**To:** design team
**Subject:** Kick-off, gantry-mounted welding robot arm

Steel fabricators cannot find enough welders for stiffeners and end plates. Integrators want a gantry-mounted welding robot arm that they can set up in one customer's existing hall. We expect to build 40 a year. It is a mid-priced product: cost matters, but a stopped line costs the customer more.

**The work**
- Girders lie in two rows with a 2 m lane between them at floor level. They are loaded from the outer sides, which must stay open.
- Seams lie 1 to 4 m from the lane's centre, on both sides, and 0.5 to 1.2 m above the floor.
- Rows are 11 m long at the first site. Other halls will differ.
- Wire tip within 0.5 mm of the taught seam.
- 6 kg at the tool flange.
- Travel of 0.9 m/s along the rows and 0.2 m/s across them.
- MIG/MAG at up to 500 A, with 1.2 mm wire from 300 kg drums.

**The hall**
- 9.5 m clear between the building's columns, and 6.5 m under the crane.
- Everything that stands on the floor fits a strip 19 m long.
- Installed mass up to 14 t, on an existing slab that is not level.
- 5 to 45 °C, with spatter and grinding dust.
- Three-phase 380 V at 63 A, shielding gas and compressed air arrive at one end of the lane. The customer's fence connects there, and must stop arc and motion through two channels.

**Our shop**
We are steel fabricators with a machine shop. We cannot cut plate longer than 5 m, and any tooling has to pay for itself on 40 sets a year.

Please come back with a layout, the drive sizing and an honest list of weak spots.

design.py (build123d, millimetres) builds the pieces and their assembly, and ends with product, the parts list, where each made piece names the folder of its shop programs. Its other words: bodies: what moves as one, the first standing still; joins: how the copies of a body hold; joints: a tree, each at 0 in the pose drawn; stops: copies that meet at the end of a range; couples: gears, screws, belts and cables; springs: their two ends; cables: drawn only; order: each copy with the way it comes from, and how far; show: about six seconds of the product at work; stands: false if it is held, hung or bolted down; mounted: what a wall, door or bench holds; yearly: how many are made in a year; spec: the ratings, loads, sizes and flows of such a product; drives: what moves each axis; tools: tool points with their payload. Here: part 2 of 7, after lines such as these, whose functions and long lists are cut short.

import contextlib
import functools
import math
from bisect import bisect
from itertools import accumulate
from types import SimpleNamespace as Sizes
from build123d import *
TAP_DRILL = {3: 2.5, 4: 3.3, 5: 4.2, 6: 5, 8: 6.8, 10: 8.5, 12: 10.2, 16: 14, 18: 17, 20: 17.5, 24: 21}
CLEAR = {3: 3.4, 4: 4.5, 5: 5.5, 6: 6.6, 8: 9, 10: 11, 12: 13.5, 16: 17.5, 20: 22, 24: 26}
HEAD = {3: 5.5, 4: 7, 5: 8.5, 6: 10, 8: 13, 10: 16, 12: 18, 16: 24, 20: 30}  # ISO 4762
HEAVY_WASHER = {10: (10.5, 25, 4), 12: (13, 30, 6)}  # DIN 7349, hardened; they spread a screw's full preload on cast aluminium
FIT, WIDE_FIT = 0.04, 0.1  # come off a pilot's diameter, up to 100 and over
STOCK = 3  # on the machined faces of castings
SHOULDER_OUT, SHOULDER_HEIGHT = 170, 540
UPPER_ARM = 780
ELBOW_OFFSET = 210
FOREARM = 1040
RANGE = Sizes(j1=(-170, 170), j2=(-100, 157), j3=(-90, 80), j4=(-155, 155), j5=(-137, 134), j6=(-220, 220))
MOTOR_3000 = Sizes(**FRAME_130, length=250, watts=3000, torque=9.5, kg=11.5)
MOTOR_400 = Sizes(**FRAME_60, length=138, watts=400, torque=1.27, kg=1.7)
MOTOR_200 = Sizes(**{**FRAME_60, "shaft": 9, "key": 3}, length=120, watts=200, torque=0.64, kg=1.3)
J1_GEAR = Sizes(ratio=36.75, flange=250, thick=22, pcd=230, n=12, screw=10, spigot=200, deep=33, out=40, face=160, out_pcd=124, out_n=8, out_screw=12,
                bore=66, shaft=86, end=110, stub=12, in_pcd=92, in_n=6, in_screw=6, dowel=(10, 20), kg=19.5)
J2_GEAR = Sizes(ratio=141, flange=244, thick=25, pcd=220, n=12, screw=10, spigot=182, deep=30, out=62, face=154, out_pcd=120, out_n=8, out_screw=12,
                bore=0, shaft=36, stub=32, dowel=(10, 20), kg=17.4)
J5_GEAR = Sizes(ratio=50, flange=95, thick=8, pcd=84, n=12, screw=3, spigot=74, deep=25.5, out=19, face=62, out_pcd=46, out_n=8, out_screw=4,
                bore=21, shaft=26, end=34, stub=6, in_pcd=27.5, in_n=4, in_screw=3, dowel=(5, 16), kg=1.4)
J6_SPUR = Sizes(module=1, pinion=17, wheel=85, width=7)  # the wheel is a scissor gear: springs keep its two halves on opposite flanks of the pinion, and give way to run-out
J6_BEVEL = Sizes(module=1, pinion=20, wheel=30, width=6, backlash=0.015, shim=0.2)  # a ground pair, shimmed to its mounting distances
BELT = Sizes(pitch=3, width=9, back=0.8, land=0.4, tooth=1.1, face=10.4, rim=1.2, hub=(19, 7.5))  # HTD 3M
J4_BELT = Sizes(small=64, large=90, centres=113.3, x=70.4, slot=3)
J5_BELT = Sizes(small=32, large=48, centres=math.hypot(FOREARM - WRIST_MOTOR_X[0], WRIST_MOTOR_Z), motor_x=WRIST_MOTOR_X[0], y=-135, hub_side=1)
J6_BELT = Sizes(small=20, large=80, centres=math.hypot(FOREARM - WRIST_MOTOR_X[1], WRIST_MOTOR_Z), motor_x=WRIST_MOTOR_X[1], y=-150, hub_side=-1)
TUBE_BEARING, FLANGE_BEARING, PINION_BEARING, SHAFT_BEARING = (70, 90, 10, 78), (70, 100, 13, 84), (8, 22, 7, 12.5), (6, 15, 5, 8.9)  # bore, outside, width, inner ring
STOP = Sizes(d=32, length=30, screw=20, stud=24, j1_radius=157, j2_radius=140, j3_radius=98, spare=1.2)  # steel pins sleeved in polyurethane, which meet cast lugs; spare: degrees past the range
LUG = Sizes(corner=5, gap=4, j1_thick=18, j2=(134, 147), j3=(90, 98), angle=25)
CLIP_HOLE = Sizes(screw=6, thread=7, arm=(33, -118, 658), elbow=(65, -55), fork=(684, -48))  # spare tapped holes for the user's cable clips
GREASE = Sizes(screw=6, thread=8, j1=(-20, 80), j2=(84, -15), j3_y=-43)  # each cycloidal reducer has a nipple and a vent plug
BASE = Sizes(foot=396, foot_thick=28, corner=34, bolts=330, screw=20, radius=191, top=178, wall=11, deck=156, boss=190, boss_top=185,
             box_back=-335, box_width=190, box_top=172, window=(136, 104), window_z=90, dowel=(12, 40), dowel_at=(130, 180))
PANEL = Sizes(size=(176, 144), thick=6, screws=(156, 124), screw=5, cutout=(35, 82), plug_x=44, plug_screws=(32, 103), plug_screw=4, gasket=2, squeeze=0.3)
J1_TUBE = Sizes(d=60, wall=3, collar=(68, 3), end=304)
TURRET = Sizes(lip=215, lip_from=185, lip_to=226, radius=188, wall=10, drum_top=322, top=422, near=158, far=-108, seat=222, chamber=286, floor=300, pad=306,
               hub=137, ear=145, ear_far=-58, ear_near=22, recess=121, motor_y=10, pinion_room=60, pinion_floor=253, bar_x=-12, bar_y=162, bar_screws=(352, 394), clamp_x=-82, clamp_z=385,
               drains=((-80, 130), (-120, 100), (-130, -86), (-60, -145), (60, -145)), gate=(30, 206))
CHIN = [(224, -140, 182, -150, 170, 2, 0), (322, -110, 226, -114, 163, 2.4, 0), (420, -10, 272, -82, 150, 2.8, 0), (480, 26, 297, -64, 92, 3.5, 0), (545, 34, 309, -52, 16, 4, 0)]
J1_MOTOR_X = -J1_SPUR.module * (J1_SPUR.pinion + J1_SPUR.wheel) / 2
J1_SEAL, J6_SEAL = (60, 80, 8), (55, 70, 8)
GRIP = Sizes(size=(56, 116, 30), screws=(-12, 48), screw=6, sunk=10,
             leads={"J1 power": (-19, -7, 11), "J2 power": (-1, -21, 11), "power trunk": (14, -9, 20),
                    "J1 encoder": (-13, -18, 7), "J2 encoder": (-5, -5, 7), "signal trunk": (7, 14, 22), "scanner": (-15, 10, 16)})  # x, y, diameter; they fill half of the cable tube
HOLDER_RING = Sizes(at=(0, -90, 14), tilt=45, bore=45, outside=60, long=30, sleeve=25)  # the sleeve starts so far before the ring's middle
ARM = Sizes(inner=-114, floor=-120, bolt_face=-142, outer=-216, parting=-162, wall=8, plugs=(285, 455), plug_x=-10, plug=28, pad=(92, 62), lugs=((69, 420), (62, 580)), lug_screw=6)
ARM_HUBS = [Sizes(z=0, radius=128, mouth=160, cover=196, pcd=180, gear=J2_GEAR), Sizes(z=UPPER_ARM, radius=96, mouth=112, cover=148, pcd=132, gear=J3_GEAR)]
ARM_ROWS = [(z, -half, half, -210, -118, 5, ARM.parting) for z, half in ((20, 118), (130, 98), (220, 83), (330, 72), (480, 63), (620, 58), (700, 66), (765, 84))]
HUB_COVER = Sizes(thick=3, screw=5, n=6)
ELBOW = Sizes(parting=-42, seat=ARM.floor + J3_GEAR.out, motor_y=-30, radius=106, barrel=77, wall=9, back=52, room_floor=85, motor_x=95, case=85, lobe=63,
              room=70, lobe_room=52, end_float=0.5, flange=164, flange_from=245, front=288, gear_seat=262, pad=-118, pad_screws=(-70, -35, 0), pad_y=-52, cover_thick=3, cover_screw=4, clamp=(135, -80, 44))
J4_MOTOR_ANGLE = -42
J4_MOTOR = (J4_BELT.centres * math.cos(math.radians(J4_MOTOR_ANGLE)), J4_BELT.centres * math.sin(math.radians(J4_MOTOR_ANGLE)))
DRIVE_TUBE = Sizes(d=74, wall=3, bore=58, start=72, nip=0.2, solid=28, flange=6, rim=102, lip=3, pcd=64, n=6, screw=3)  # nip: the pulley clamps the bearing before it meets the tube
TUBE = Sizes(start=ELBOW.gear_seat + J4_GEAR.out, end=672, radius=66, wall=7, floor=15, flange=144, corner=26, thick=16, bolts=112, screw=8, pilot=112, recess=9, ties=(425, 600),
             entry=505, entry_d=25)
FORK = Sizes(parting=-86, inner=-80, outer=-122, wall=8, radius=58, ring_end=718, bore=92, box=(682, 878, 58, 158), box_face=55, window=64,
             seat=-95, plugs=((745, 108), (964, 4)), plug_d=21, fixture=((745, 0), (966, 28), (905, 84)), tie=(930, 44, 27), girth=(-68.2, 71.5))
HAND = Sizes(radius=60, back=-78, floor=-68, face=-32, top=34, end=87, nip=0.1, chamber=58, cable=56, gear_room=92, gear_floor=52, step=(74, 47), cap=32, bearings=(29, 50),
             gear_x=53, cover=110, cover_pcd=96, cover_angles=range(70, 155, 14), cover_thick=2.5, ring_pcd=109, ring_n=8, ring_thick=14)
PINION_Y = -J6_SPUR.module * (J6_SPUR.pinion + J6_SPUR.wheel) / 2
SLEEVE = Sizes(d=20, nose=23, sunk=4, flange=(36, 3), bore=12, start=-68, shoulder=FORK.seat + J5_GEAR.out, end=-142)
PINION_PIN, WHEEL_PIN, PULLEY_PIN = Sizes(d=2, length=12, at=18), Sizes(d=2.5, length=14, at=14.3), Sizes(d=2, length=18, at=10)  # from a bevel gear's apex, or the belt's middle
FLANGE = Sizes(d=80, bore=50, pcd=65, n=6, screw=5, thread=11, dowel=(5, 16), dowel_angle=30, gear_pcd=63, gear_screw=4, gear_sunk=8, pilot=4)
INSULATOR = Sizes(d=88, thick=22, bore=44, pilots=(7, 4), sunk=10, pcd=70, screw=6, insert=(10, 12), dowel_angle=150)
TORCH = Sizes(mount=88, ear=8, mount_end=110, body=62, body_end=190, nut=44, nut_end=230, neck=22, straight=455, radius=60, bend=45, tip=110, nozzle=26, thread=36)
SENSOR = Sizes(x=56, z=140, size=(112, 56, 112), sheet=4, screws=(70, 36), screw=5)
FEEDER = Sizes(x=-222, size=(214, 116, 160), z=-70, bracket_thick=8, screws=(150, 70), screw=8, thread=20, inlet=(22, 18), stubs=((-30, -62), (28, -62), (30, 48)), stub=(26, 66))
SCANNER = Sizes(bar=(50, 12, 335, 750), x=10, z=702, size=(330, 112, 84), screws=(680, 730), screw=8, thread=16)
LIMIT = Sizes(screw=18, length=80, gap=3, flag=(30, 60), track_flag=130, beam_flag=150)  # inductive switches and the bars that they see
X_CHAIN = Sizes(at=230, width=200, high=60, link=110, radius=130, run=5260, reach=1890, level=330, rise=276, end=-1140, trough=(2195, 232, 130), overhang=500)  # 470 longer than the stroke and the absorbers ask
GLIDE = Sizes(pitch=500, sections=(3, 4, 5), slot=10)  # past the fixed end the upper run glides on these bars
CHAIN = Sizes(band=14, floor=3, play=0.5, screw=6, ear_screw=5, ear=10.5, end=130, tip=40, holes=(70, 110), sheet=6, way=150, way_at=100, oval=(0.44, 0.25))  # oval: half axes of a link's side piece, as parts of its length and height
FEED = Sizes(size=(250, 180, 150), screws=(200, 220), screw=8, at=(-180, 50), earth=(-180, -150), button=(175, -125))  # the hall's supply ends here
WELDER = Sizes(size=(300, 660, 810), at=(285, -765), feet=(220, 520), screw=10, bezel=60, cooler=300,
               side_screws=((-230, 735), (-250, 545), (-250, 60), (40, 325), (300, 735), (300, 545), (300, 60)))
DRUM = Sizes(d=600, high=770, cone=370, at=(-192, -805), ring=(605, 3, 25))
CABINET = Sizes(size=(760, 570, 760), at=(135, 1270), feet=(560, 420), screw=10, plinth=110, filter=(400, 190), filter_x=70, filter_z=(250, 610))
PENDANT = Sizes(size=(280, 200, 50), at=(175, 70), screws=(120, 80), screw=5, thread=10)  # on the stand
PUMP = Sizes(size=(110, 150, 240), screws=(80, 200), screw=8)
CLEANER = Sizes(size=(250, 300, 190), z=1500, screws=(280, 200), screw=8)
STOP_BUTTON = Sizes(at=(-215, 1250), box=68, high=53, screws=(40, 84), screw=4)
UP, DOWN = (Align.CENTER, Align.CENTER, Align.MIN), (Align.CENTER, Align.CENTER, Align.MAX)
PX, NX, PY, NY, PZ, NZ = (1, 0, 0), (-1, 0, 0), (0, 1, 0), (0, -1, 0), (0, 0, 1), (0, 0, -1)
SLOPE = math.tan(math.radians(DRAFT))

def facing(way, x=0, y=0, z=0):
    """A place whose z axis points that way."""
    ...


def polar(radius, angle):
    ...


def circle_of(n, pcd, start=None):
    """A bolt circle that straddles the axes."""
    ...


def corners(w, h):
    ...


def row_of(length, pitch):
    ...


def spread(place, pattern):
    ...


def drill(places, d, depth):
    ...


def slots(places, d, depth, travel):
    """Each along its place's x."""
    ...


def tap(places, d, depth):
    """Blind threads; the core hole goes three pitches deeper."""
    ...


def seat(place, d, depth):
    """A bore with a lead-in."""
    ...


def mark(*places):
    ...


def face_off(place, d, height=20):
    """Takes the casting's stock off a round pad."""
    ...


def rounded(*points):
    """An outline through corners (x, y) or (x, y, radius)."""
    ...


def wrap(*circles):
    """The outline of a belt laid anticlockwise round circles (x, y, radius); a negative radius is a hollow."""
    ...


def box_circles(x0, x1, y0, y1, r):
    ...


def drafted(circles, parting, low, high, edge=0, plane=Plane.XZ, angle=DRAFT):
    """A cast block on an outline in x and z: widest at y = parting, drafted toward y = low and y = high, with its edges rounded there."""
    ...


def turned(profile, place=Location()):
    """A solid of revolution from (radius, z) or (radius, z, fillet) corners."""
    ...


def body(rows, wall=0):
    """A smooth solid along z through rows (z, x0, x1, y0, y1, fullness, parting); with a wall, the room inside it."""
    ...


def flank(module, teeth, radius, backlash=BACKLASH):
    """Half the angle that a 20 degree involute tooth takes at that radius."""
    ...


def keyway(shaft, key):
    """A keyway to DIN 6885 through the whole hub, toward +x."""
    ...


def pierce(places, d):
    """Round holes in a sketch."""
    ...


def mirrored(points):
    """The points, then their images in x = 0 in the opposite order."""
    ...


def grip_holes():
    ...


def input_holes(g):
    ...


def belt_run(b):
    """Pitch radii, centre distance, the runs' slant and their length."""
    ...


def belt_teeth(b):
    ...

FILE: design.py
def make_belt(b):
    small, large, centres, slant, run = belt_run(b)
    legs = [(run, 0, small, 0), (large * (math.pi + 2 * slant), centres, large, 1), (run, centres, large, 0), (small * (math.pi - 2 * slant), 0, small, 1)]
    pitch = sum(leg[0] for leg in legs) / belt_teeth(b)

    def at(s, depth):
        angle, s = -math.pi / 2 - slant, s % (pitch * belt_teeth(b))
        for length, x, radius, curved in legs:
            angle, ahead = angle + curved * min(s, length) / radius, (1 - curved) * s
            if s <= length:
                return x + (radius - depth) * math.cos(angle) - ahead * math.sin(angle), (radius - depth) * math.sin(angle) + ahead * math.cos(angle)
            s -= length

    teeth = [at(k * pitch + s, BELT.land + depth) for k in range(belt_teeth(b)) for s, depth in ((-0.9, 0), (-0.5, BELT.tooth), (0.5, BELT.tooth), (0.9, 0))]
    with BuildPart() as belt:
        extrude(Face(wrap((0, 0, small + BELT.back), (centres, 0, large + BELT.back)).outer_wire(), [Wire.make_polygon(teeth)]), amount=BELT.width / 2, both=True)
    return belt.part


RIM = BELT.face / 2 + BELT.rim


def pulley_screw(side, radius):
    """The radial thread in a pulley's hub, at that radius."""
    return facing(PY, 0, radius, side * (RIM + BELT.hub[1] / 2))


def pulley(teeth, flanged=True):
    """An HTD 3M pulley with the belt's middle on z = 0. The large ones have no flanges, so that the belt slides on from the side."""
    tip = teeth * BELT.pitch / math.tau - BELT.land
    with BuildPart() as wheel:
        with BuildSketch():
            Circle(tip)
            with PolarLocations(tip, teeth):
                Polygon((0.3, 1.05), (-BELT.tooth - 0.15, 0.6), (-BELT.tooth - 0.15, -0.6), (0.3, -1.05), align=None, mode=Mode.SUBTRACT)
        extrude(amount=BELT.face / 2 if flanged else RIM, both=True)
        if flanged:
            with Locations((0, 0, RIM - BELT.rim / 2), (0, 0, BELT.rim / 2 - RIM)):
                Cylinder(tip + 2.2, BELT.rim)
    return wheel.part


def make_j4_motor_pulley():
    """Keyed, and drawn against the rotor's shoulder by the screw in the shaft's end."""
    m = MOTOR_400
    with BuildPart() as wheel:
        add(pulley(J4_BELT.small))
        Cylinder(BELT.hub[0] / 2, ELBOW.motor_x - m.nose - 1 - J4_BELT.x, align=UP)
        Cylinder(m.shaft / 2, 60, mode=Mode.SUBTRACT)
        keyway(m.shaft, m.key)
    return wheel.part


def make_j4_pulley():
    """Centred on the drive tube; its hub clamps the bearing's inner ring."""
    t, length = DRIVE_TUBE, ELBOW.room_floor - J4_BELT.x
    with BuildPart() as wheel:
        add(pulley(J4_BELT.large, False))
        Cylinder(TUBE_BEARING[3] / 2 - 0.5, length, align=UP)
        seat(Pos(0, 0, length), TUBE_BEARING[0], ELBOW.room_floor - t.start + t.nip)
        Cylinder(t.bore / 2, 60, mode=Mode.SUBTRACT)
        drill(spread(facing(NZ, z=-RIM), circle_of(t.n, t.pcd)), CLEAR[t.screw], 2 * RIM)
    return wheel.part


def make_motor_pulley(b):
    m = MOTOR_200
    with BuildPart() as wheel:
        add(pulley(b.small))
        with Locations((0, 0, b.hub_side * (RIM + BELT.hub[1] / 2))):
            Cylinder(BELT.hub[0] / 2, BELT.hub[1])
        Cylinder(m.shaft / 2, 60, mode=Mode.SUBTRACT)
        keyway(m.shaft, m.key)
        drill([pulley_screw(b.hub_side, BELT.hub[0] / 2)], 3, BELT.hub[0] / 2)
    return wheel.part


J5_PULLEY_SEAT = J5_BELT.y - FORK.seat + J5_GEAR.deep + J5_GEAR.stub


def make_j5_pulley():
    """Screwed to the wave generator."""
    heads = spread(Pos(0, 0, RIM), input_holes(J5_GEAR))
    with BuildPart() as wheel:
        add(pulley(J5_BELT.large, False))
        Cylinder(J5_GEAR.end / 2 + 1, -J5_PULLEY_SEAT, align=DOWN)
        Cylinder(J5_GEAR.bore / 2, 60, mode=Mode.SUBTRACT)
        drill(heads, CLEAR[J5_GEAR.in_screw], 20)
        drill(heads, HEAD[J5_GEAR.in_screw] + 0.3, 4)
    return wheel.part


def make_j6_pulley():
    with BuildPart() as wheel:
        add(pulley(J6_BELT.large, False))
        Cylinder(BELT.hub[0] / 2, RIM + BELT.hub[1], align=UP)
        Cylinder(SHAFT_BEARING[3] / 2 - 0.2, SLEEVE.end - J6_BELT.y, align=DOWN)
        Cylinder(SHAFT_BEARING[0] / 2, 60, mode=Mode.SUBTRACT)
        with Locations(turn_between(J6_PULLEY_AT, J6_SHAFT_AT) * cross_pin(PULLEY_PIN.at)):
            Cylinder(PULLEY_PIN.d / 2, BELT.hub[0] + 2, mode=Mode.SUBTRACT)
    return wheel.part


def cross_pin(z):
    return facing(PY, z=z)


def make_bevel(teeth, mate, bore, collar, pin):
    """A bevel gear with its apex at the origin and its hub toward +z; the collar (diameter, end) bears on a bearing's inner ring."""
    module, cone = J6_BEVEL.module, math.atan(teeth / mate)
    slant, virtual = module * math.hypot(teeth, mate) / 2, teeth / math.cos(cone)
    on_cone = lambda high, along=slant: ((slant * math.sin(cone) + high * math.cos(cone)) * along / slant, (slant * math.cos(cone) - high * math.sin(cone)) * along / slant)
    flanks = [(on_cone(k * module), math.degrees(flank(module, virtual, module * (virtual / 2 + k), J6_BEVEL.backlash)) / math.cos(cone)) for k in (-1.25, -0.7, -0.35, 0, 0.35, 0.7, 1)]
    outline = [polar(r / z, 360 * k / teeth + side * half) for k in range(teeth) for side in (-1, 1) for (r, z), half in flanks[::-side]]
    toe, root = slant - J6_BEVEL.width, on_cone(-1.3 * module)
    with BuildPart() as gear:
        add(Solid.make_loft([Wire.make_polygon([(x * z, y * z, z) for x, y in outline]) for z in (2, root[1] + 1)], ruled=True))
        add(turned([(0, on_cone(-1.3 * module, toe)[1]), on_cone(-1.3 * module, toe), on_cone(1.2 * module, toe), on_cone(1.2 * module), root, (0, root[1])]), mode=Mode.INTERSECT)
        for hub, end in ((pin.length, pin.at + pin.d / 2 + 1), collar):
            with Locations((0, 0, end)):
                Cylinder(hub / 2, end - root[1] + 0.5, align=DOWN)
        Cylinder(bore / 2, 100, mode=Mode.SUBTRACT)
        with Locations(cross_pin(pin.at)):
            Cylinder(pin.d / 2, pin.length + 2, mode=Mode.SUBTRACT)
    return gear.part


def make_bevel_pinion():
    return make_bevel(J6_BEVEL.pinion, J6_BEVEL.wheel, SHAFT_BEARING[0], (SHAFT_BEARING[3] - 0.4, PINION_Y - SLEEVE.start + SLEEVE.sunk), PINION_PIN)


def make_bevel_wheel():
    return make_bevel(J6_BEVEL.wheel, J6_BEVEL.pinion, PINION_BEARING[0], (10.4, HAND.bearings[0]), WHEEL_PIN)


# ======== Welding and sensing units on the arm

MOUNT_START = INSULATOR.thick + SENSOR.sheet
MOUNT_SCREWS, MOUNT_DOWEL = circle_of(3, INSULATOR.pcd, 90), Pos(*polar(INSULATOR.pcd / 2, INSULATOR.dowel_angle))
BEND_END = (-TORCH.radius * (1 - math.cos(math.radians(TORCH.bend))), 0, TORCH.straight + TORCH.radius * math.sin(math.radians(TORCH.bend)))
MOUNT_SOCKET = facing(NY, 0, -TORCH.mount / 2 - 12, 56)  # of the collision switch
NOZZLE = Pos(*BEND_END) * Rot(0, -TORCH.bend, 0)


def make_collision_mount():
    t, heads = TORCH, spread(Pos(0, 0, TORCH.mount_end), MOUNT_SCREWS)
    with BuildPart() as mount:
        add(turned([(FLANGE.bore / 2, MOUNT_START), (t.mount / 2, MOUNT_START), (t.mount / 2, t.mount_end - 38), (t.mount / 2 - 2, t.mount_end - 36), (t.mount / 2, t.mount_end - 34),
                    (t.mount / 2, t.mount_end, 6), (t.thread / 2, t.mount_end), (t.thread / 2, t.mount_end - 22), (FLANGE.bore / 2, t.mount_end - 22)]))
        with Locations(MOUNT_SOCKET):
            Cylinder(5, 14, align=DOWN)
        drill(heads, CLEAR[INSULATOR.screw], t.mount_end)
        drill(heads, HEAD[INSULATOR.screw] + 1.5, t.mount_end - MOUNT_START - t.ear)
        drill([Pos(0, 0, MOUNT_START) * MOUNT_DOWEL * Rot(180, 0, 0)], FLANGE.dowel[0] + FIT, FLANGE.dowel[1] / 2 + 1)
    return mount.part


def make_torch_body():
    t = TORCH
    with BuildPart() as holder:
        add(turned([(0, t.mount_end - 18), (t.thread / 2, t.mount_end - 18), (t.thread / 2, t.mount_end), (t.body / 2, t.mount_end), (t.body / 2, t.body_end, 5), (t.nut / 2, t.body_end),
                    (t.nut / 2, t.nut_end - 10), (t.neck / 2 + 4, t.nut_end), (0, t.nut_end)]))
    return holder.part


def make_torch_neck():
    t = TORCH
    with BuildPart() as neck:
        with BuildLine(Plane.XZ) as path:
            Line((0, t.nut_end), (0, t.straight))
            JernArc((0, t.straight), (0, 1), t.radius, t.bend)
        with BuildSketch(Plane.XY.offset(t.nut_end)):
            Circle(t.neck / 2)
        sweep(path=path.line)
        # gas nozzle, with the contact tip inside
        add(turned([(0, 0), (t.neck / 2, 0), (t.neck / 2, 14), (t.nozzle / 2, 16), (t.nozzle / 2, t.tip - 45), (9.5, t.tip - 15), (8, t.tip - 15), (8, t.tip - 45), (4, t.tip - 45), (3, t.tip - 16), (0, t.tip - 16)], NOZZLE))
    return neck.part


SENSOR_SEAT = facing(PX, SENSOR.x, 0, SENSOR.z) * Rot(0, 0, 90)


def make_seam_sensor():
    """Its back is z = 0; x runs toward the work."""
    deep, wide, high = SENSOR.size
    with BuildPart() as sensor:
        with BuildSketch(Plane.XZ):
            add(rounded((-high / 2, 0), (high / 2, 0), (high / 2, deep - 22, 6), (high / 2 - 14, deep, 6), (-high / 2, deep, 6)))
        extrude(amount=wide / 2, both=True)
        for z in (26, 68):  # windows of camera and laser
            drill([facing(PX, high / 2, 0, z)], 26, 3)
        with Locations(facing(NX, -high / 2, 0, 70)):
            Cylinder(9, 26, align=UP)
        with Locations((0, wide / 2, 45), (0, -wide / 2, 45)):
            Box(high, 2, 1.5, mode=Mode.SUBTRACT)
        for way in (PY, NY):  # the screws of its side covers
            drill(spread(facing(way, 0, way[1] * wide / 2, 76), corners(high - 36, 40)), 6, 1.5)
        with Locations((high / 2, 0, 47)):  # spatter shield between the windows
            Box(14, wide, 2, align=(Align.MIN, Align.CENTER, Align.CENTER))
        drill(spread(facing(NZ), corners(*SENSOR.screws)), SENSOR.screw, 10)
    return sensor.part


def scanner_holes():
    return [facing(NZ, TURRET.bar_x - SCANNER.x, SCANNER.z - z) for z in SCANNER.screws]


def make_scanner():
    """Its back is z = 0, and it looks along -y."""
    w, h, deep = SCANNER.size
    with BuildPart() as scanner:
        with BuildSketch():
            add(rounded(*mirrored([(w / 2 - 82, 14 - h / 2, 20), (w / 2 - 12, -h / 2 - 10, 8), (w / 2, h / 2 - 32, 14), (w / 2 - 30, h / 2, 14)])))
        extrude(amount=deep)
        fillet(scanner.faces().sort_by(Axis.Z)[-1].edges(), 4)
        for side in (-1, 1):  # two cameras, and the projector between them
            drill([Pos(side * (w / 2 - 47), 2 - h / 2, deep / 2) * Rot(0, 0, -side * 19) * Rot(90, 0, 0)], 34, 4)
        drill([facing(NY, 0, 14 - h / 2, deep / 2)], 44, 4)
        with Locations(*(Pos(x, -16, deep) for x in (-30, 0, 30))):  # signal lamps
            Box(18, 5, 2, mode=Mode.SUBTRACT)
        drill(scanner_holes(), SCANNER.screw, SCANNER.thread)
    return scanner.part


FEEDER_WINDOWS = [facing(PY, x, FEEDER.size[1] / 2, 18) for x in (-52, 52)]
FEEDER_FOOT = ELBOW.pad + FEEDER.bracket_thick
FEEDER_TERMINAL = Pos(FEEDER.size[0] / 2 + 50, *FEEDER.stubs[1]) * facing(NZ, z=-20)  # welding current, gas and water
FEEDER_SOCKET = facing(PX, FEEDER.size[0] / 2 + FEEDER.stub[1], *FEEDER.stubs[0])  # its motor and gas valve


def feeder_window():
    with BuildSketch() as outline:
        Rectangle(74, 78)
        chamfer(outline.vertices(), 16)
    return outline.sketch


def make_feeder_case():
    """About the wire's line, which runs along x."""
    length, wide, high = FEEDER.size
    with BuildPart() as case:
        with Locations((0, 0, FEEDER.z)):
            Box(length, wide, high, align=UP)
        fillet(case.edges().filter_by(Axis.Y), 7)
        with Locations(facing(NX, -length / 2)):  # the wire's inlet
            Cylinder(FEEDER.inlet[0] / 2, FEEDER.inlet[1], align=UP)
        drill([facing(NX, -length / 2 - FEEDER.inlet[1])], 3, FEEDER.inlet[1])
        with Locations(*(Pos(side * (length / 2 - 16), wide / 2 - 8, FEEDER.z + high) for side in (-1, 1))):  # the door's hinges
            Box(24, 12, 12)
        for place in FEEDER_WINDOWS:
            extrude(Plane(place) * feeder_window(), amount=-3, mode=Mode.SUBTRACT)
        with Locations((0, wide / 2, -36)):  # the door's latch
            Box(22, 6, 42, mode=Mode.SUBTRACT)
        with Locations((0, wide / 2 - 8, FEEDER.z + high / 2)):  # its seam
            Box(length + 2, 1, high + 2, mode=Mode.SUBTRACT)
            Box(length - 8, 1, high - 8)
    return case.part


def make_feeder_window():
    with BuildPart() as pane:
        extrude(feeder_window(), amount=-3)
    return pane.part


def feeder_holes():
    return spread(facing(NZ, z=FEEDER_FOOT), corners(*FEEDER.screws))


def make_feeder_drive():
    """Insulating foot, and the torch's socket with gas valve and current terminal."""
    length, wide, _ = FEEDER.size
    with BuildPart() as drive:
        with Locations((12, 0, FEEDER_FOOT)):
            Box(length + 24, wide - 10, 14, align=UP)
            Box(length - 10, wide - 24, FEEDER.z - FEEDER_FOOT, align=UP)
        with Locations((length / 2, 0, FEEDER_FOOT)):
            Box(24, wide - 16, 170, align=(Align.MIN, Align.CENTER, Align.MIN))
        add(turned([(0, 0), (36, 0), (36, 62), (30, 66), (30, 100), (22, 128), (0, 128)], facing(PX, length / 2)))
        with Locations(*(facing(PX, length / 2, y, z) for y, z in FEEDER.stubs)):
            Cylinder(FEEDER.stub[0] / 2, FEEDER.stub[1], align=UP)
        with Locations(FEEDER_TERMINAL):
            Cylinder(12, 20, align=DOWN)
        drill(feeder_holes(), FEEDER.screw, FEEDER.thread)
    return drive.part


HOLDER_EYE = Pos(*HOLDER_RING.at) * Rot(HOLDER_RING.tilt, 0, 0)


def make_conduit_holder():
    """Its strap lies on z = 0, with its screw at the origin; the ring is latched shut on the harness."""
    h = HOLDER_RING
    with BuildPart() as holder:
        with BuildSketch():
            with Locations((0, -12)):
                SlotOverall(56, 32, rotation=90)
            Circle(CLEAR[8] / 2, mode=Mode.SUBTRACT)
        extrude(amount=6)
        with BuildSketch(Plane.YZ):  # the neck that carries the ring
            Polygon((-12, 5), (-72, 42), (-74, 20), (-38, 5), align=None)
        extrude(amount=7, both=True)
        with Locations(HOLDER_EYE):
            Cylinder(h.outside / 2, h.long)
            Box(h.outside + 12, 10, h.long - 8)  # hinge and latch
            Cylinder(h.bore / 2, 2 * h.long, mode=Mode.SUBTRACT)
    return holder.part


def make_harness_socket():
    """Heavy-duty rectangular connector, size 16 B, bulkhead housing."""
    with BuildPart() as housing:
        with BuildSketch():
            RectangleRounded(44, PANEL.plug_screws[1] + 11, 5)
            pierce(corners(*PANEL.plug_screws), CLEAR[PANEL.plug_screw])
        extrude(amount=4)
        with BuildSketch():
            RectangleRounded(44, 94, 5)
        extrude(amount=28)
        with BuildSketch():
            RectangleRounded(PANEL.cutout[0] - 2, PANEL.cutout[1] - 2, 3)
        extrude(amount=-12)
    return housing.part


HOOD_GLAND = facing(PY, 0, 73, 66)


def make_harness_hood():
    with BuildPart() as hood:
        with BuildSketch(Plane.YZ):
            add(rounded((-47, 28), (47, 28), (47, 104, 14), (-47, 104, 34)))
        extrude(amount=22, both=True)
        with Locations(HOOD_GLAND):
            Cylinder(20, 26, align=DOWN)
        with Locations(*(Pos(x, y, 38) for x in (-24, 24) for y in (-28, 28))):  # the latches and their pins
            Box(4, 14, 18)
        with Locations(*(facing(way, way[0] * 26, y, 41) for way in (PX, NX) for y in (-28, 28))):
            Cylinder(3.5, 3, align=UP)
    return hood.part


# ======== Units on the gantry


def make_limit_switch():
    """Its sensing face is z = 0."""
    with BuildPart() as switch:
        add(turned([(0, 0), (LIMIT.screw / 2, 0), (LIMIT.screw / 2, LIMIT.length - 14), (6, LIMIT.length - 14), (6, LIMIT.length), (0, LIMIT.length)]))
    return switch.part


def chain_height(c):
    """Of the upper run's middle at its moving end, over the trough's floor."""
    return CHAIN.floor + CHAIN.play + c.high / 2 + 2 * c.radius + c.rise


def chain_ears(c):
    return [Pos(c.run - 60, side * (c.width - CHAIN.band) / 2) for side in (-1, 1)]


def make_lower_run(c):
    """From the bend at x = 0 to the fixed end."""
    with BuildPart() as run:
        Box(c.run, c.width, c.high, align=(Align.MIN, Align.CENTER, Align.MIN))
        with Locations((0, 0, CHAIN.floor)):
            Box(c.run, c.width - 2 * CHAIN.band, c.high, align=(Align.MIN, Align.CENTER, Align.MIN), mode=Mode.SUBTRACT)
        with Locations(*(Pos(c.run / 2 + x, 0, c.high) for x in row_of(c.run - 2 * CHAIN.end, c.link))):
            Box(4, c.width, 16, mode=Mode.SUBTRACT)
        drill(spread(Pos(0, 0, c.high), chain_ears(c)), CLEAR[CHAIN.ear_screw], c.high)
        drill(spread(Pos(0, 0, c.high), chain_ears(c)), HEAD[CHAIN.ear_screw] + 1, c.high - CHAIN.ear)
    return run.part


GLIDE_HOLES = [Pos(x, 0) for x in row_of(X_CHAIN.trough[0], GLIDE.pitch)]


def make_glide_bar():
    """One screw fixes it; slots at the others let it grow and shrink on the steel trough."""
    first, anchor, *others = spread(Pos(0, 0, X_CHAIN.high), GLIDE_HOLES)
    with BuildPart() as bar:
        Box(X_CHAIN.trough[0], CHAIN.band, X_CHAIN.high, align=UP)
        chamfer(bar.faces().sort_by(Axis.Z)[-1].edges().filter_by(Axis.Y), 10)
        for d, depth in ((CLEAR[CHAIN.ear_screw], X_CHAIN.high), (HEAD[CHAIN.ear_screw] + 1, X_CHAIN.high - CHAIN.ear)):
            drill([anchor], d, depth)
            slots([first, *others], d, depth, GLIDE.slot)
    return bar.part


def chain_end_holes(c):
    return spread(Pos(c.reach - 20, 0, chain_height(c) + c.high / 2), corners(*CHAIN.holes))


def make_upper_run(c):
    """The loop and the run up to the moving end, link by link."""
    low, wide = CHAIN.floor + CHAIN.play + c.high / 2, c.width - 2 * CHAIN.band - 2 * CHAIN.play
    knee, top = Vector(c.reach - CHAIN.end, chain_height(c)), Vector(c.level, low + 2 * c.radius)
    count = round((knee - top).length / c.link)
    pivots = [(c.link, low), *((x, low + c.radius + z) for x, z in (polar(c.radius, -90 - 45 * k) for k in range(4))), *((x, top.Y) for x in range(0, c.level, c.link)),
              *(tuple(top + (knee - top) * k / count)[:2] for k in range(count + 1)), (c.reach + CHAIN.tip, chain_height(c))]
    links = [(Pos((a[0] + b[0]) / 2, (a[1] + b[1]) / 2) * Rot(0, 0, math.degrees(math.atan2(b[1] - a[1], b[0] - a[0]))), math.dist(a, b)) for a, b in zip(pivots, pivots[1:])]
    with BuildPart() as run:
        with BuildSketch(Plane.XZ):
            for place, length in links:
                with Locations(place):
                    Rectangle(length - 4, c.high)
            with Locations(*pivots):
                Circle(c.high / 2 - 3)
        extrude(amount=wide / 2, both=True)
        with BuildSketch(Plane.XZ.offset(-wide / 2), Plane.XZ.offset(wide / 2)):
            with Locations(*(place for place, _ in links[:-1])):
                Ellipse(CHAIN.oval[0] * c.link, CHAIN.oval[1] * c.high)
        extrude(amount=2, both=True, mode=Mode.SUBTRACT)
        drill(chain_end_holes(c), CHAIN.screw, c.high)
    return run.part


def feet(unit):
    return spread(facing(NZ), corners(*unit.feet))


def welder_side(front, back):
    """The side view between two depths; the top of the front leans back."""
    _, deep, high = WELDER.size
    outline = Plane.YZ * rounded((-deep / 2, 0), (deep / 2, 0), (deep / 2, high, 14), (50 - deep / 2, high, 14), (-deep / 2, high - 190, 60))
    edge = Plane.YZ * rounded((front - deep / 2 - 1, -1), (back - deep / 2, -1), (back - deep / 2, high - 190), (back + 50 - deep / 2, high + 1), (front - deep / 2 - 1, high + 1))
    return outline, edge


def make_welder_case():
    wide, deep, high = WELDER.size
    outline, bezel = welder_side(0, WELDER.bezel)
    with BuildPart() as case:
        extrude(outline, amount=wide / 2, both=True)
        extrude(bezel, amount=wide, both=True, mode=Mode.SUBTRACT)
        louvres = [Pos(side * wide / 2, y, z) for side in (-1, 1) for y in (-190, -105) for z in (*range(70, 250, 20), *range(350, 680, 20))]
        with Locations(*louvres):
            Box(8, 62, 8, mode=Mode.SUBTRACT)
        with Locations(*(Pos(side * wide / 2, 0, z) for side in (-1, 1) for z in (WELDER.cooler, high - 45))):  # seams of cooler and lid
            Box(4, deep, 3, mode=Mode.SUBTRACT)
        for way in (PX, NX):  # screw heads of the side panels, and the frame of the cooler's louvres
            with Locations(*(facing(way, way[0] * wide / 2, y, z) for y, z in WELDER.side_screws)):
                Cylinder(6, 3, align=UP)
            with BuildSketch(Plane(facing(way, way[0] * wide / 2, -147, 150))):
                RectangleRounded(180, 206, 14)
                RectangleRounded(172, 198, 10, mode=Mode.SUBTRACT)
            extrude(amount=-1.5, mode=Mode.SUBTRACT)
        with Locations(facing(PX, wide / 2, -155, high - 90)):  # rating plate
            Box(110, 64, 0.8, align=UP)
        drill(feet(WELDER), WELDER.screw, 18)
    return case.part


WELDER_PANEL = Pos(0, 25 - WELDER.size[1] / 2, WELDER.size[2] - 95) * Rot(90 - math.degrees(math.atan(50 / 190)), 0, 0)
WELDER_SOCKETS = [facing(NY, x, -WELDER.size[1] / 2, WELDER.cooler + 65) for x in (-90, 90)]


def make_welder_front():
    wide, deep, high = WELDER.size
    outline, bezel = welder_side(0, WELDER.bezel)
    with BuildPart() as front:
        extrude(outline, amount=wide / 2, both=True)
        extrude(bezel, amount=wide, both=True, mode=Mode.INTERSECT)
        with Locations(*(Pos(0, -deep / 2, z) for z in (*range(30, 110, 16), *range(420, 600, 16)))):  # grilles
            Box(wide - 50, 14, 7, mode=Mode.SUBTRACT)
        with Locations((0, -deep / 2, WELDER.cooler)):
            Box(wide, 4, 3, mode=Mode.SUBTRACT)
        with Locations(*WELDER_SOCKETS):
            Cylinder(20, 22, align=UP)
        with Locations(facing(NY, 0, -deep / 2, WELDER.cooler + 65)):  # the control socket between them
            Box(44, 44, 5, align=UP)
            Cylinder(12, 14, align=UP)
        drill([facing(NY, 70, -deep / 2, z) for z in (215, 245)], 14, 6)  # the cooler's lamps
        with Locations(facing(NY, -30, -deep / 2, 190)):  # the cooler's filler
            Cylinder(45, 24, align=UP)
        with Locations(WELDER_PANEL):
            Box(wide - 56, 150, 12, mode=Mode.SUBTRACT)
    return front.part


def make_welder_panel():
    with BuildPart() as panel:
        with Locations((0, 0, -6)):
            Box(WELDER.size[0] - 56, 150, 3, align=UP)
        with Locations((-50, 42, -3), (20, 42, -3)):
            Box(56, 28, 2, mode=Mode.SUBTRACT)
        with Locations((88, 36, -3)):
            Cylinder(19, 18, align=UP)
        with Locations(*(Pos(x, -48, -3) for x in row_of(200, 50))):
            Cylinder(8, 2, align=UP)
    return panel.part


def make_welder_handle():
    half = WELDER.size[0] / 2 - 12
    with BuildPart() as handle:
        with BuildSketch(Plane.XZ):
            add(rounded(*mirrored([(half, 0), (half - 50, 58, 70)])))
            add(rounded(*mirrored([(half - 34, 0), (half - 64, 36, 50)])), mode=Mode.SUBTRACT)
        extrude(amount=15, both=True)
    return handle.part


def make_drum():
    r, high = DRUM.d / 2, DRUM.high
    with BuildPart() as drum:
        add(turned([(0, 0), (r, 0, 3), (r, 22, 3), (r - 5, 26), (r - 5, high - 30), (r, high - 26, 3), (r, high, 3), (r - 12, high), (r - 12, high - 200), (140, high - 200), (140, 10), (0, 10)]))
    return drum.part


def make_drum_cone():
    r = DRUM.d / 2 - 4
    with BuildPart() as cone:
        add(turned([(r, 0), (r, 4), (r - 16, 8), (48, DRUM.cone, 10), (16, DRUM.cone), (16, DRUM.cone + 24), (7, DRUM.cone + 24), (7, DRUM.cone - 3), (46, DRUM.cone - 3), (r - 19, 5), (r - 19, 0)]))
    return cone.part


CABINET_GLANDS = [facing(NY, x, -CABINET.size[1] / 2, CABINET.plinth / 2) for x in (-200, -140, -80, -20, 40, 100)]


def make_cabinet():
    w, deep, high = CABINET.size
    with BuildPart() as cabinet:
        Box(w - 10, deep, CABINET.plinth, align=UP)
        with Locations((0, 0, CABINET.plinth)):
            Box(w, deep, high - CABINET.plinth, align=UP)
        with Locations((0, deep / 2 - 24, high / 2)):  # the door's seam
            Box(w + 2, 3, high + 2, mode=Mode.SUBTRACT)
            Box(w - 16, 3, high - 8)
        with Locations(*(facing(NY, w / 2 - 50, -deep / 2, z) for z in (340, 700))):  # locks
            Box(30, 44, 6, align=UP)
        with Locations(*(facing(PX, w / 2, y, z) for y, z in ((-190, 700), (40, 415)))):  # rating plates
            Box(110, 56, 0.8, align=UP)
        with Locations((0, 20 - deep / 2, (high + CABINET.plinth) / 2)):  # the seam of the door with the filters
            Box(w + 2, 3, high - CABINET.plinth, mode=Mode.SUBTRACT)
            Box(w - 16, 3, high - CABINET.plinth - 8)
        with Locations(facing(PX, w / 2, 170, 170)):
            Cylinder(22, 30, align=UP)
        drill(feet(CABINET), CABINET.screw, 18)
    return cabinet.part


def make_filter(w, h):
    with BuildPart() as grille:
        Box(w, h, 14, align=UP)
        with Locations(*(Pos(0, y, 14) for y in row_of(h - 36, 14))):
            Box(w - 36, 9, 14, mode=Mode.SUBTRACT)
    return grille.part


def make_pendant():
    w, h, deep = PENDANT.size
    with BuildPart() as pendant:
        with BuildSketch():
            RectangleRounded(w, h, 24)
        extrude(amount=deep)
        fillet(pendant.faces().sort_by(Axis.Z)[-1].edges(), 8)
        with Locations((-25, 0, deep)):  # screen
            Box(175, 132, 4, mode=Mode.SUBTRACT)
        with Locations((w / 2 - 38, 38 - h / 2, deep)):  # stop button
            Cylinder(15, 20, align=UP)
        drill(spread(facing(NZ), corners(*PENDANT.screws)), PENDANT.screw, PENDANT.thread)  # in its cradle
    return pendant.part


def make_balancer(b):
    """It hangs from a stud at z = 0."""
    with BuildPart() as balancer:
        add(turned([(0, -b.wide / 2), (22, -b.wide / 2), (24, 6 - b.wide / 2), (b.d / 2, 10 - b.wide / 2, 12), (b.d / 2, b.wide / 2 - 10, 12), (24, b.wide / 2 - 6), (22, b.wide / 2), (0, b.wide / 2)], facing(PY, z=-b.drop)))
        add(turned([(0, 18), (b.screw / 2, 18), (b.screw / 2, 0), (12, 0), (12, -12), (5, -16), (5, -44), (15, -52), (15, -b.drop - b.d / 2 - 2), (7, -b.drop - b.d / 2 - 16), (0, -b.drop - b.d / 2 - 16)]))
    return balancer.part


def lugged(w, h, high, unit, lug):
    """A case on a back plate with four holes."""
    with BuildPart() as case:
        with BuildSketch():
            RectangleRounded(max(w, unit.screws[0] + 3 * unit.screw), max(h, unit.screws[1] + 3 * unit.screw), 4)
            pierce(corners(*unit.screws), CLEAR[unit.screw])
        extrude(amount=lug)
        with BuildSketch():
            RectangleRounded(w, h, 6)
        extrude(amount=high)
    return case.part

def make_lubricator():
    w, h, high = PUMP.size
    with BuildPart() as pump:
        add(lugged(w, h, high, PUMP, 5))
        with Locations((0, -30, high)):
            Cylinder(24, 16, align=UP)
    return pump.part


def make_nozzle_cleaner():
    w, h, deep = CLEANER.size
    with BuildPart() as cleaner:
        add(lugged(w, h, deep, CLEANER, 5))
        for x, d in ((-60, 60), (60, 44)):  # reamer and spray cup
            add(turned([(0, 0), (d / 2, 0), (d / 2, 40), (d / 2 - 12, 40), (d / 2 - 12, 10), (0, 10)], facing(PY, x, h / 2, deep - 50)))
    return cleaner.part


def make_feed_box():
    with BuildPart() as box:
        add(lugged(*FEED.size, FEED, 4))
        with Locations((-70, 30, FEED.size[2])):  # the main switch's handle
            Cylinder(32, 8, align=UP)
            Box(60, 14, 30, align=UP)
    return box.part


def make_stop_box():
    return lugged(STOP_BUTTON.box, STOP_BUTTON.box, STOP_BUTTON.high, STOP_BUTTON, 4)


def make_stop_head():
    with BuildPart() as head:
        add(turned([(0, 0), (14.5, 0), (14.5, 11), (9, 11), (9, 20), (20, 20), (20, 39, 9), (0, 39)]))
    return head.part


# ======== The arm's castings. Each has a skin with its stock, a cored room, and the machined piece

J1_SEAT = facing(NZ, z=TURRET.seat)
J1_MOTOR_PAD = facing(PZ, J1_MOTOR_X, 0, TURRET.pad)
J2_SEAT = facing(NY, SHOULDER_OUT, TURRET.ear_far, SHOULDER_HEIGHT)
J2_MOTOR_PAD = facing(PY, SHOULDER_OUT, TURRET.motor_y, SHOULDER_HEIGHT)
J3_SEAT = facing(NY, 0, ELBOW.seat, -ELBOW_OFFSET)
J3_MOTOR_PAD = facing(PY, 0, ELBOW.motor_y, -ELBOW_OFFSET)
J4_SEAT = facing(PX, ELBOW.gear_seat)
J4_MOTOR_PAD = facing(PX, ELBOW.motor_x, *J4_MOTOR) * Rot(0, 0, J4_MOTOR_ANGLE)
BARREL_CLAMP, LEAD_ENTRY = facing(NY, *ELBOW.clamp), Rot(0, 0, -45) * facing(NX, -TUBE.radius, 0, TUBE.entry)  # of the wrist's leads, on elbow housing and forearm
J5_SEAT = facing(PY, FOREARM, FORK.seat)
PANEL_SEAT = facing(NX, BASE.box_back, 0, BASE.window_z)
FLAT = Plane.XY.rotated((180, 0, 0))
BASE_DOWELS = [Pos(BASE.dowel_at[0], side * BASE.dowel_at[1]) for side in (-1, 1)]


def flange_holes(gear):
    return circle_of(gear.n, gear.pcd, 0)


def output_holes(gear):
    return circle_of(gear.out_n, gear.out_pcd)


def output_dowel(gear):
    return Pos(gear.out_pcd / 2, 0)


def motor_holes(motor):
    return circle_of(4, motor.pcd)


def grease_ways(places, depth):
    drill(places, GREASE.screw, GREASE.thread)
    drill(places, TAP_DRILL[GREASE.screw], depth)


def stop_lugs(limits, pin_radius, radii, height, frame, sense):
    """Outlines of the two cast lugs that a joint's pin meets just past the range; frame: the joint's centre and the pin's direction at zero."""
    x, z, zero = frame
    past, grow = math.degrees(math.asin((STOP.d / 2 + LUG.corner) / pin_radius)) + STOP.spare, height * SLOPE
    spans = [sorted(zero + sense * (limit + side * more) for more in (past, past + LUG.angle)) for limit, side in zip(limits, (-1, 1))]
    return [[(x + u, z + v, LUG.corner + grow) for u, v in (polar(radii[0], a), polar(radii[1], a), polar(radii[1], b), polar(radii[0], b))] for a, b in spans]


J1_STOP = facing(PZ, -STOP.j1_radius, 0, BASE.boss_top - 2)
LUG_TOP = ARM.inner + LUG.gap
J2_LUGS = stop_lugs(RANGE.j2, STOP.j2_radius, LUG.j2, -LUG_TOP, (SHOULDER_OUT, SHOULDER_HEIGHT, 90), -1)
J3_LUGS = stop_lugs(RANGE.j3, STOP.j3_radius, LUG.j3, ELBOW.parting - LUG_TOP, (0, -ELBOW_OFFSET, -90), 1)
BASE_MARK = facing(PX, BASE.radius - 2, 0, BASE.top - 13)
TURRET_MARKS = [facing(PX, TURRET.lip - 4, 0, TURRET.lip_from + 12), facing(PX, SHOULDER_OUT + TURRET.ear - 1.5, TURRET.ear_far + 8, SHOULDER_HEIGHT)]
ARM_MARKS = [facing(way, way[0] * (hub.radius - 1.5), ARM.inner - 12, hub.z) for way, hub in zip((PX, NX), ARM_HUBS)]
ELBOW_MARKS = [facing(NX, 0.5 - ELBOW.radius, ELBOW.seat + 9, -ELBOW_OFFSET), facing(PY, ELBOW.front - 8, ELBOW.flange / 2)]
FOREARM_MARK = Rot(0, 0, -45) * facing(PX, TUBE.radius, 0, TUBE.start + 8)
FORK_MARK, WRIST_MARK = facing(NZ, FOREARM, FORK.parting - 4, -FORK.radius), facing(NZ, 0, HAND.back + 8, -HAND.radius)
RETAINER_MARK, FLANGE_MARK = Pos(FLANGE.d / 2 + 5, 0, HAND.ring_thick), facing(PY, 0, FLANGE.d / 2, -2.2)
J6_GREASE = [facing(way, HAND.gear_x + J6_SPUR.width, 0, way[2] * (HAND.radius + 0.6)) for way in (PZ, NZ)]
ARM_CLIP, ELBOW_CLIP = facing(PY, *CLIP_HOLE.arm), facing(PX, ELBOW.front, *CLIP_HOLE.elbow)
FORK_CLIP = facing(PY, CLIP_HOLE.fork[0], TUBE.flange / 2, CLIP_HOLE.fork[1])
FORK_PLUGS = [facing(PY, x, y, z) for (x, z), y in zip(FORK.plugs, (FORK.box_face, FORK.inner))]
ARM_LUGS = [facing(PX, x, ARM.parting, z) for x, z in ARM.lugs]
TURRET_PADS = [facing(PY, x, TURRET.bar_y, z) for x, z in (*((TURRET.bar_x, z) for z in TURRET.bar_screws), (TURRET.clamp_x, TURRET.clamp_z))]
J1_GREASE = [facing(PZ, GREASE.j1[0], side * GREASE.j1[1], TURRET.floor) for side in (1, -1)]
J2_GREASE = [J2_MOTOR_PAD * Pos(*polar(GREASE.j2[0], GREASE.j2[1] + turn)) for turn in (0, 180)]
J3_GREASE = [facing(way, way[0] * ELBOW.radius, GREASE.j3_y, way[2] * ELBOW.radius - ELBOW_OFFSET) for way in (NZ, NX)]
ARM_STOPS = [facing(PY, 0, ARM.inner, z) for z in (STOP.j2_radius, UPPER_ARM - STOP.j3_radius)]


@functools.cache
def base_skin():
    b = BASE
    with BuildPart() as skin:
        add(drafted(box_circles(-b.foot / 2, b.foot / 2, -b.foot / 2, b.foot / 2, b.corner), -STOCK, -STOCK, b.foot_thick, 5, FLAT))
        add(turned([(0, -STOCK), (b.radius + 2, -STOCK), (b.radius + 2 - SLOPE * b.top, b.top, 6), (b.boss / 2 + 4, b.top, 4), (b.boss / 2, b.boss_top + STOCK), (0, b.boss_top + STOCK)]))
        # connector box, and the boss of the fixed stop
        add(drafted(box_circles(b.box_back - STOCK - 2.5, -120, -b.box_width / 2 - 4, b.box_width / 2 + 4, 14), -STOCK, -STOCK, b.box_top, 6, FLAT, 1.2))
        with Locations((-STOP.j1_radius, 0, b.top - 2)):
            Cone(24, 21, J1_STOP.position.Z + STOCK - b.top + 2, align=UP)
    return skin.part


@functools.cache
def base_room():
    b, inside = BASE, BASE.radius - BASE.wall - 2
    with BuildPart() as room:
        add(turned([(0, -STOCK), (inside - 14, -STOCK), (inside - 14, 18, 5), (inside, 30, 8), (inside - 3, b.top - 14, 12), (b.boss / 2 + 10, b.top - 14, 5), (b.boss / 2 - 4, b.deck - STOCK, 5),
                    (J1_TUBE.d / 2 - STOCK, b.deck - STOCK), (J1_TUBE.d / 2 - STOCK, b.boss_top + STOCK), (0, b.boss_top + STOCK)]))
        with BuildSketch(Plane(PANEL_SEAT).offset(12)):
            RectangleRounded(*b.window, 14)
        extrude(amount=b.box_back + 130)
        with BuildSketch(Plane(PANEL_SEAT).offset(-18)):
            RectangleRounded(b.box_width - 2 * b.wall, b.box_top - 2 * b.wall - 6, 12)
        extrude(amount=b.box_back + 170)
        add(turned([(0, -STOP.stud - 4), (20, -STOP.stud - 4, 4), (24, 0), (0, 0)], J1_STOP), mode=Mode.SUBTRACT)
    return room.part


def make_base():
    b = BASE
    with BuildPart() as base:
        add(base_skin())
        add(base_room(), mode=Mode.SUBTRACT)
        face_off(facing(NZ), 900)
        face_off(facing(PZ, z=b.boss_top), 400)
        with Locations(PANEL_SEAT):
            Box(300, 300, 20, align=UP, mode=Mode.SUBTRACT)
        for bolt in spread(facing(PZ, z=b.foot_thick - 2), corners(b.bolts, b.bolts)):
            face_off(bolt, 40, 4)
            drill([bolt], CLEAR[b.screw], b.foot_thick)
        # pilot and screws of the J1 reducer's output, the seat of the cable tube
        top = facing(PZ, z=b.boss_top)
        seat(top, J1_GEAR.face, b.boss_top - TURRET.seat + J1_GEAR.out)
        face_off(facing(NZ, z=b.deck), J1_GEAR.face - 6, 6)
        drill(spread(top, output_holes(J1_GEAR)), CLEAR[J1_GEAR.out_screw], 32)
        drill([top], J1_TUBE.d + 0.1, 32)
        drill([top * output_dowel(J1_GEAR)], J1_GEAR.dowel[0], 32)
        drill(spread(facing(PZ, z=b.foot_thick), BASE_DOWELS), b.dowel[0], b.foot_thick)
        face_off(J1_STOP, 52)
        drill([J1_STOP], STOP.screw, STOP.stud + 6)
        mark(BASE_MARK)
        tap(spread(PANEL_SEAT, corners(*PANEL.screws)), PANEL.screw, 11)
    return base.part


def shroud_outline(inset):
    t = TURRET
    with BuildSketch() as outline:
        Circle(t.radius - inset)
        with Locations((0, (t.near + t.far) / 2)):
            Rectangle(2 * t.lip, t.near - t.far - 2 * inset, mode=Mode.INTERSECT)
        fillet(outline.vertices().filter_by(lambda v: abs(v.Y) > 1), 30 - inset)
    return outline.sketch


@functools.cache
def turret_skin():
    t, shoulder = TURRET, facing(PY, SHOULDER_OUT, 0, SHOULDER_HEIGHT)
    far = t.ear_far - STOCK
    with BuildPart() as skin:
        # lip with its bead, and the drum
        add(turned([(0, t.lip_from), (t.radius + 6, t.lip_from), (t.lip - 4, t.lip_from + 7, 3), (t.lip - 4, t.lip_from + 16), (t.lip, t.lip_from + 20, 3), (t.lip, t.lip_to - 8, 8),
                    (t.radius, t.lip_to + 3, 5), (t.radius, t.drum_top - 2, 14), (90, t.drum_top + 4), (0, t.drum_top + 4)]))
        extrude(Plane.XY.offset(t.floor - 10) * shroud_outline(1.5), amount=t.top - t.floor + 14)
        with BuildSketch(Plane.YZ):  # the shroud's rim falls away from the parting
            Polygon((-200, t.top - 200 * SLOPE), (0, t.top), (200, t.top - 200 * SLOPE), (200, t.top + 20), (-200, t.top + 20), align=None)
        extrude(amount=t.lip, both=True, mode=Mode.SUBTRACT)
        # the chin flows from the drum into the ear
        add(body(CHIN))
        add(turned([(0, far), (t.ear - 2, far, 2), (t.ear, 0), (t.ear - 1, t.ear_near, 8), (0, t.ear_near)], shoulder))
        add(turned([(0, t.motor_y + STOCK), (96, t.motor_y + STOCK), (100, t.motor_y - 3), (t.recess, t.motor_y - 3, 6), (t.recess + 7, 200), (0, 200)], shoulder), mode=Mode.SUBTRACT)
        add(turned([(0, far - 0.5), (t.ear + 12, far - 0.5, 5), (t.ear + 16, -150), (0, -150)], shoulder), mode=Mode.SUBTRACT)
        for lug in J2_LUGS:
            add(drafted(lug, 0, LUG_TOP, 0, 2))
        add(turned([(0, -22), (t.gate[0] / 2, -22), (t.gate[0] / 2, 0), (0, 0)], facing(NX, -t.lip, 0, t.gate[1])))  # where the gate is cut off
        # pads for the scanner's bar and the harness clamp
        add(drafted(box_circles(t.bar_x - 32, t.bar_x + 32, t.bar_screws[0] - 20, t.bar_screws[1] + 16, 8), t.near - 8, t.near - 8, t.bar_y, angle=5))
        add(turned([(0, -12), (20, -12), (17, t.bar_y - t.near), (0, t.bar_y - t.near)], facing(PY, t.clamp_x, t.near, t.clamp_z)))
    return skin.part


@functools.cache
def turret_room():
    t = TURRET
    inside, hub = t.radius - t.wall, J1_GEAR.spigot / 2 - STOCK
    with BuildPart() as room:
        # above the floor: the motor's well and the hollow chin
        extrude(Plane.XY.offset(t.floor) * shroud_outline(t.wall), amount=t.top - t.floor - 14)
        add(body(CHIN, t.wall + 2) & Solid.make_box(300, 400, 110, Plane((10, -200, t.floor + 2))))
        add(turned([(0, -200), (t.ear + 26, -200), (t.ear + 26, t.ear_far + 8), (t.recess + 12, t.ear_far + 20), (t.recess + 19, 200), (0, 200)], facing(PY, SHOULDER_OUT, 0, SHOULDER_HEIGHT)), mode=Mode.SUBTRACT)
        with BuildSketch(Plane.XY.offset(t.top - 20)):
            add(shroud_outline(t.wall))
            with Locations((-100, 0)):
                Rectangle(200, 400, mode=Mode.INTERSECT)
        extrude(amount=22)
        with Locations((J1_MOTOR_X, 0, t.floor - 1)):
            Box(MOTOR_3000.flange + 6, MOTOR_3000.flange + 6, t.pad + STOCK - t.floor + 1, align=UP, mode=Mode.SUBTRACT)
        # under it: the gear chamber, and the ring in which the stops pass
        add(turned([(0, t.lip_from), (inside, t.lip_from), (inside, t.chamber - 6, 10), (t.hub, t.chamber - 6, 10), (t.hub, t.seat - STOCK), (hub, t.seat - STOCK), (hub, t.chamber - STOCK),
                    (J1_TUBE.d / 2, t.chamber - STOCK), (J1_TUBE.d / 2, t.pad + 10), (0, t.pad + 10)]))
        with BuildSketch(Plane.XZ):  # the rib that meets the base's pin
            add(rounded((t.hub + 4, t.lip_from + 3, 4), (t.radius, t.lip_from + 3), (t.radius, t.chamber), (t.hub - 6, t.chamber), (t.hub - 6, t.seat + 4), (t.hub + 4, t.seat + 4)))
        extrude(amount=LUG.j1_thick / 2, both=True, mode=Mode.SUBTRACT)
        # the shoulder's bore
        add(turned([(0, -20), (J2_GEAR.spigot / 2 - STOCK, -20), (J2_GEAR.spigot / 2 - STOCK, J2_GEAR.deep + 4 - STOCK), (MOTOR_3000.pilot / 2 - STOCK, J2_GEAR.deep + 4 - STOCK),
                    (MOTOR_3000.pilot / 2 - STOCK, 90), (0, 90)], J2_SEAT * Rot(180, 0, 0)))
    return room.part


def make_turret():
    t, m = TURRET, MOTOR_3000
    with BuildPart() as turret:
        add(turret_skin())
        add(turret_room(), mode=Mode.SUBTRACT)
        # J1: reducer seat, seal, motor pad and pinion room
        face_off(J1_SEAT, 2 * t.hub + 4, 6)
        seat(J1_SEAT, J1_GEAR.spigot, t.chamber - t.seat)
        seat(facing(NZ, z=t.chamber), J1_SEAL[1], J1_SEAL[2])
        drill([facing(NZ, z=t.chamber)], J1_TUBE.d + 4, 30)
        tap(spread(J1_SEAT, flange_holes(J1_GEAR)), J1_GEAR.screw, 21)
        with BuildSketch(Plane(J1_MOTOR_PAD)):
            RectangleRounded(m.flange + 2, m.flange + 2, 11)
        extrude(amount=10, mode=Mode.SUBTRACT)
        seat(J1_MOTOR_PAD, m.pilot, m.nose + 1)
        drill([J1_MOTOR_PAD], t.pinion_room, t.pad - t.pinion_floor)
        tap(spread(J1_MOTOR_PAD, motor_holes(m)), m.screw, 15)
        # J2: reducer seat, and the motor's pad
        face_off(J2_SEAT, J2_GEAR.flange + 4, 6)
        seat(J2_SEAT, J2_GEAR.spigot, J2_GEAR.deep + 4)
        tap(spread(J2_SEAT, flange_holes(J2_GEAR)), J2_GEAR.screw, 23)
        face_off(J2_MOTOR_PAD, 204, 6)
        seat(J2_MOTOR_PAD, m.pilot, 40)
        tap(spread(J2_MOTOR_PAD, motor_holes(m)), m.screw, 16)
        drill(spread(facing(PZ, z=t.floor), grip_holes()), GRIP.screw, t.floor - t.chamber)
        grease_ways(J1_GREASE, t.floor - t.chamber)
        grease_ways(J2_GREASE, t.motor_y - t.ear_far - J2_GEAR.deep)
        mark(*TURRET_MARKS)
        # scanner bar and harness clamp
        drill(TURRET_PADS, 8, 24)
        # these drain the stops' ring when the arm hangs, and the casting is screwed down by them
        drill([Pos(x, y, t.drum_top + 10) for x, y in t.drains], CLEAR[6], t.drum_top - t.chamber + 24)
    return turret.part


@functools.cache
def upper_arm_skin():
    a = ARM
    with BuildPart() as skin:
        add(body(ARM_ROWS))
        for hub in ARM_HUBS:
            near, far = a.inner + STOCK, a.outer - STOCK
            add(turned([(0, far), (hub.radius - 3, far, 14), (hub.radius, a.parting), (hub.radius - 2, near, 8), (0, near)], facing(PY, z=hub.z)))
        for stop in ARM_STOPS:
            add(turned([(0, -14), (24, -14), (21, STOCK), (0, STOCK)], stop))
        for x, z in a.lugs:  # for cable clips
            add(drafted(box_circles(x - 9, x, z - 16, z + 16, 3), a.parting, a.parting - 11, a.parting + 11, 2))
        for z in a.plugs:
            add(turned([(0, -12), (24, -12), (21, STOCK - 2), (0, STOCK - 2)], facing(PY, a.plug_x, a.inner, z)))
        middle = sum(a.plugs) / 2  # pad for the rating plate
        add(drafted(box_circles(a.plug_x + 8 - a.pad[1] / 2, a.plug_x + 8 + a.pad[1] / 2, middle - a.pad[0] / 2, middle + a.pad[0] / 2, 6), a.inner - 10, a.inner - 10, a.inner - 2, angle=10))
    return skin.part


@functools.cache
def upper_arm_room():
    a = ARM
    with BuildPart() as room:
        add(body(ARM_ROWS, a.wall))
        for hub in ARM_HUBS:  # the thick floor that the reducer's screws clamp
            with Locations(facing(PY, 0, a.bolt_face - STOCK, hub.z)):
                Cylinder(hub.gear.face / 2 + 6, 40, align=UP, mode=Mode.SUBTRACT)
        for hub in ARM_HUBS:
            inside, floor = hub.radius - a.wall - 2, hub.gear.face / 2 + 3
            add(turned([(0, a.outer - STOCK), (hub.mouth / 2, a.outer - STOCK), (hub.mouth / 2, a.outer + 11), (inside, a.outer + 11, 10), (inside, a.inner - 14, 6), (floor + 12, a.inner - 14),
                        (floor, a.bolt_face - STOCK - 1), (0, a.bolt_face - STOCK - 1)], facing(PY, z=hub.z)))
        for stop in ARM_STOPS:
            add(turned([(0, -STOP.stud - 15), (16, -STOP.stud - 15, 5), (20, 0), (0, 0)], stop), mode=Mode.SUBTRACT)
        for z in a.plugs:
            with Locations(facing(PY, a.plug_x, a.inner + STOCK - 2, z)):
                Cylinder(a.plug / 2 - 2, 30, align=DOWN)
    return room.part


def make_upper_arm():
    a = ARM
    with BuildPart() as arm:
        add(upper_arm_skin())
        add(upper_arm_room(), mode=Mode.SUBTRACT)
        for hub, stop in zip(ARM_HUBS, ARM_STOPS):
            near, far = facing(PY, 0, a.inner, hub.z), facing(NY, 0, a.outer, hub.z)
            face_off(near, 2 * hub.radius + 4)
            face_off(stop, 54)
            face_off(far, 2 * hub.radius + 4)
            seat(near, hub.gear.face, a.inner - a.floor)
            face_off(facing(NY, 0, a.bolt_face, hub.z), hub.gear.out_pcd + HEAVY_WASHER[hub.gear.out_screw][1] + 2, 8)
            drill(spread(near, output_holes(hub.gear)), CLEAR[hub.gear.out_screw], 34)
            drill([near * output_dowel(hub.gear)], hub.gear.dowel[0], 34)
            drill(spread(far, circle_of(HUB_COVER.n, hub.pcd)), HUB_COVER.screw, 14)
            tap([stop], STOP.screw, STOP.stud + 2)
        for z in a.plugs:  # the core's holes, which take plugs
            face_off(facing(PY, a.plug_x, a.inner - 2, z), 52)
            drill([facing(PY, a.plug_x, a.inner, z)], a.plug, 22)
        drill(ARM_LUGS, a.lug_screw, 16)
        drill([ARM_CLIP], CLIP_HOLE.screw, 16)
        mark(*ARM_MARKS)
    return arm.part


FEEDER_PAD = wrap(*box_circles(-120, 22, ELBOW.pad_y - 38, ELBOW.pad_y + 38, 11))
GEAR_CASE = [(0, 0, ELBOW.case - 2), (*J4_MOTOR, ELBOW.lobe - 2)]
GEAR_COVER_SCREWS = [polar(ELBOW.case - 8, a) for a in (20, 100, 180, 245)] + [tuple(c + v for c, v in zip(J4_MOTOR, polar(ELBOW.lobe - 6.5, a))) for a in (-115, 15)]


def along_x(circles, start, end):
    """A length of the elbow or fork on an outline in y and z."""
    return Solid.extrude(Plane.YZ.offset(start) * wrap(*circles), (end - start, 0, 0))


def between(start, end, parting=0, place=Location()):
    """The slab from x = start to x = end, drafted both ways from y = parting."""
    with BuildPart() as slab:
        with BuildSketch(Plane.XY):
            lean = 200 * SLOPE * 0.8
            Polygon((start, parting), (start + lean, parting - 200), (end - lean, parting - 200), (end, parting), (end - lean, parting + 200), (start + lean, parting + 200), align=None)
        extrude(amount=300, both=True)
    return place * slab.part
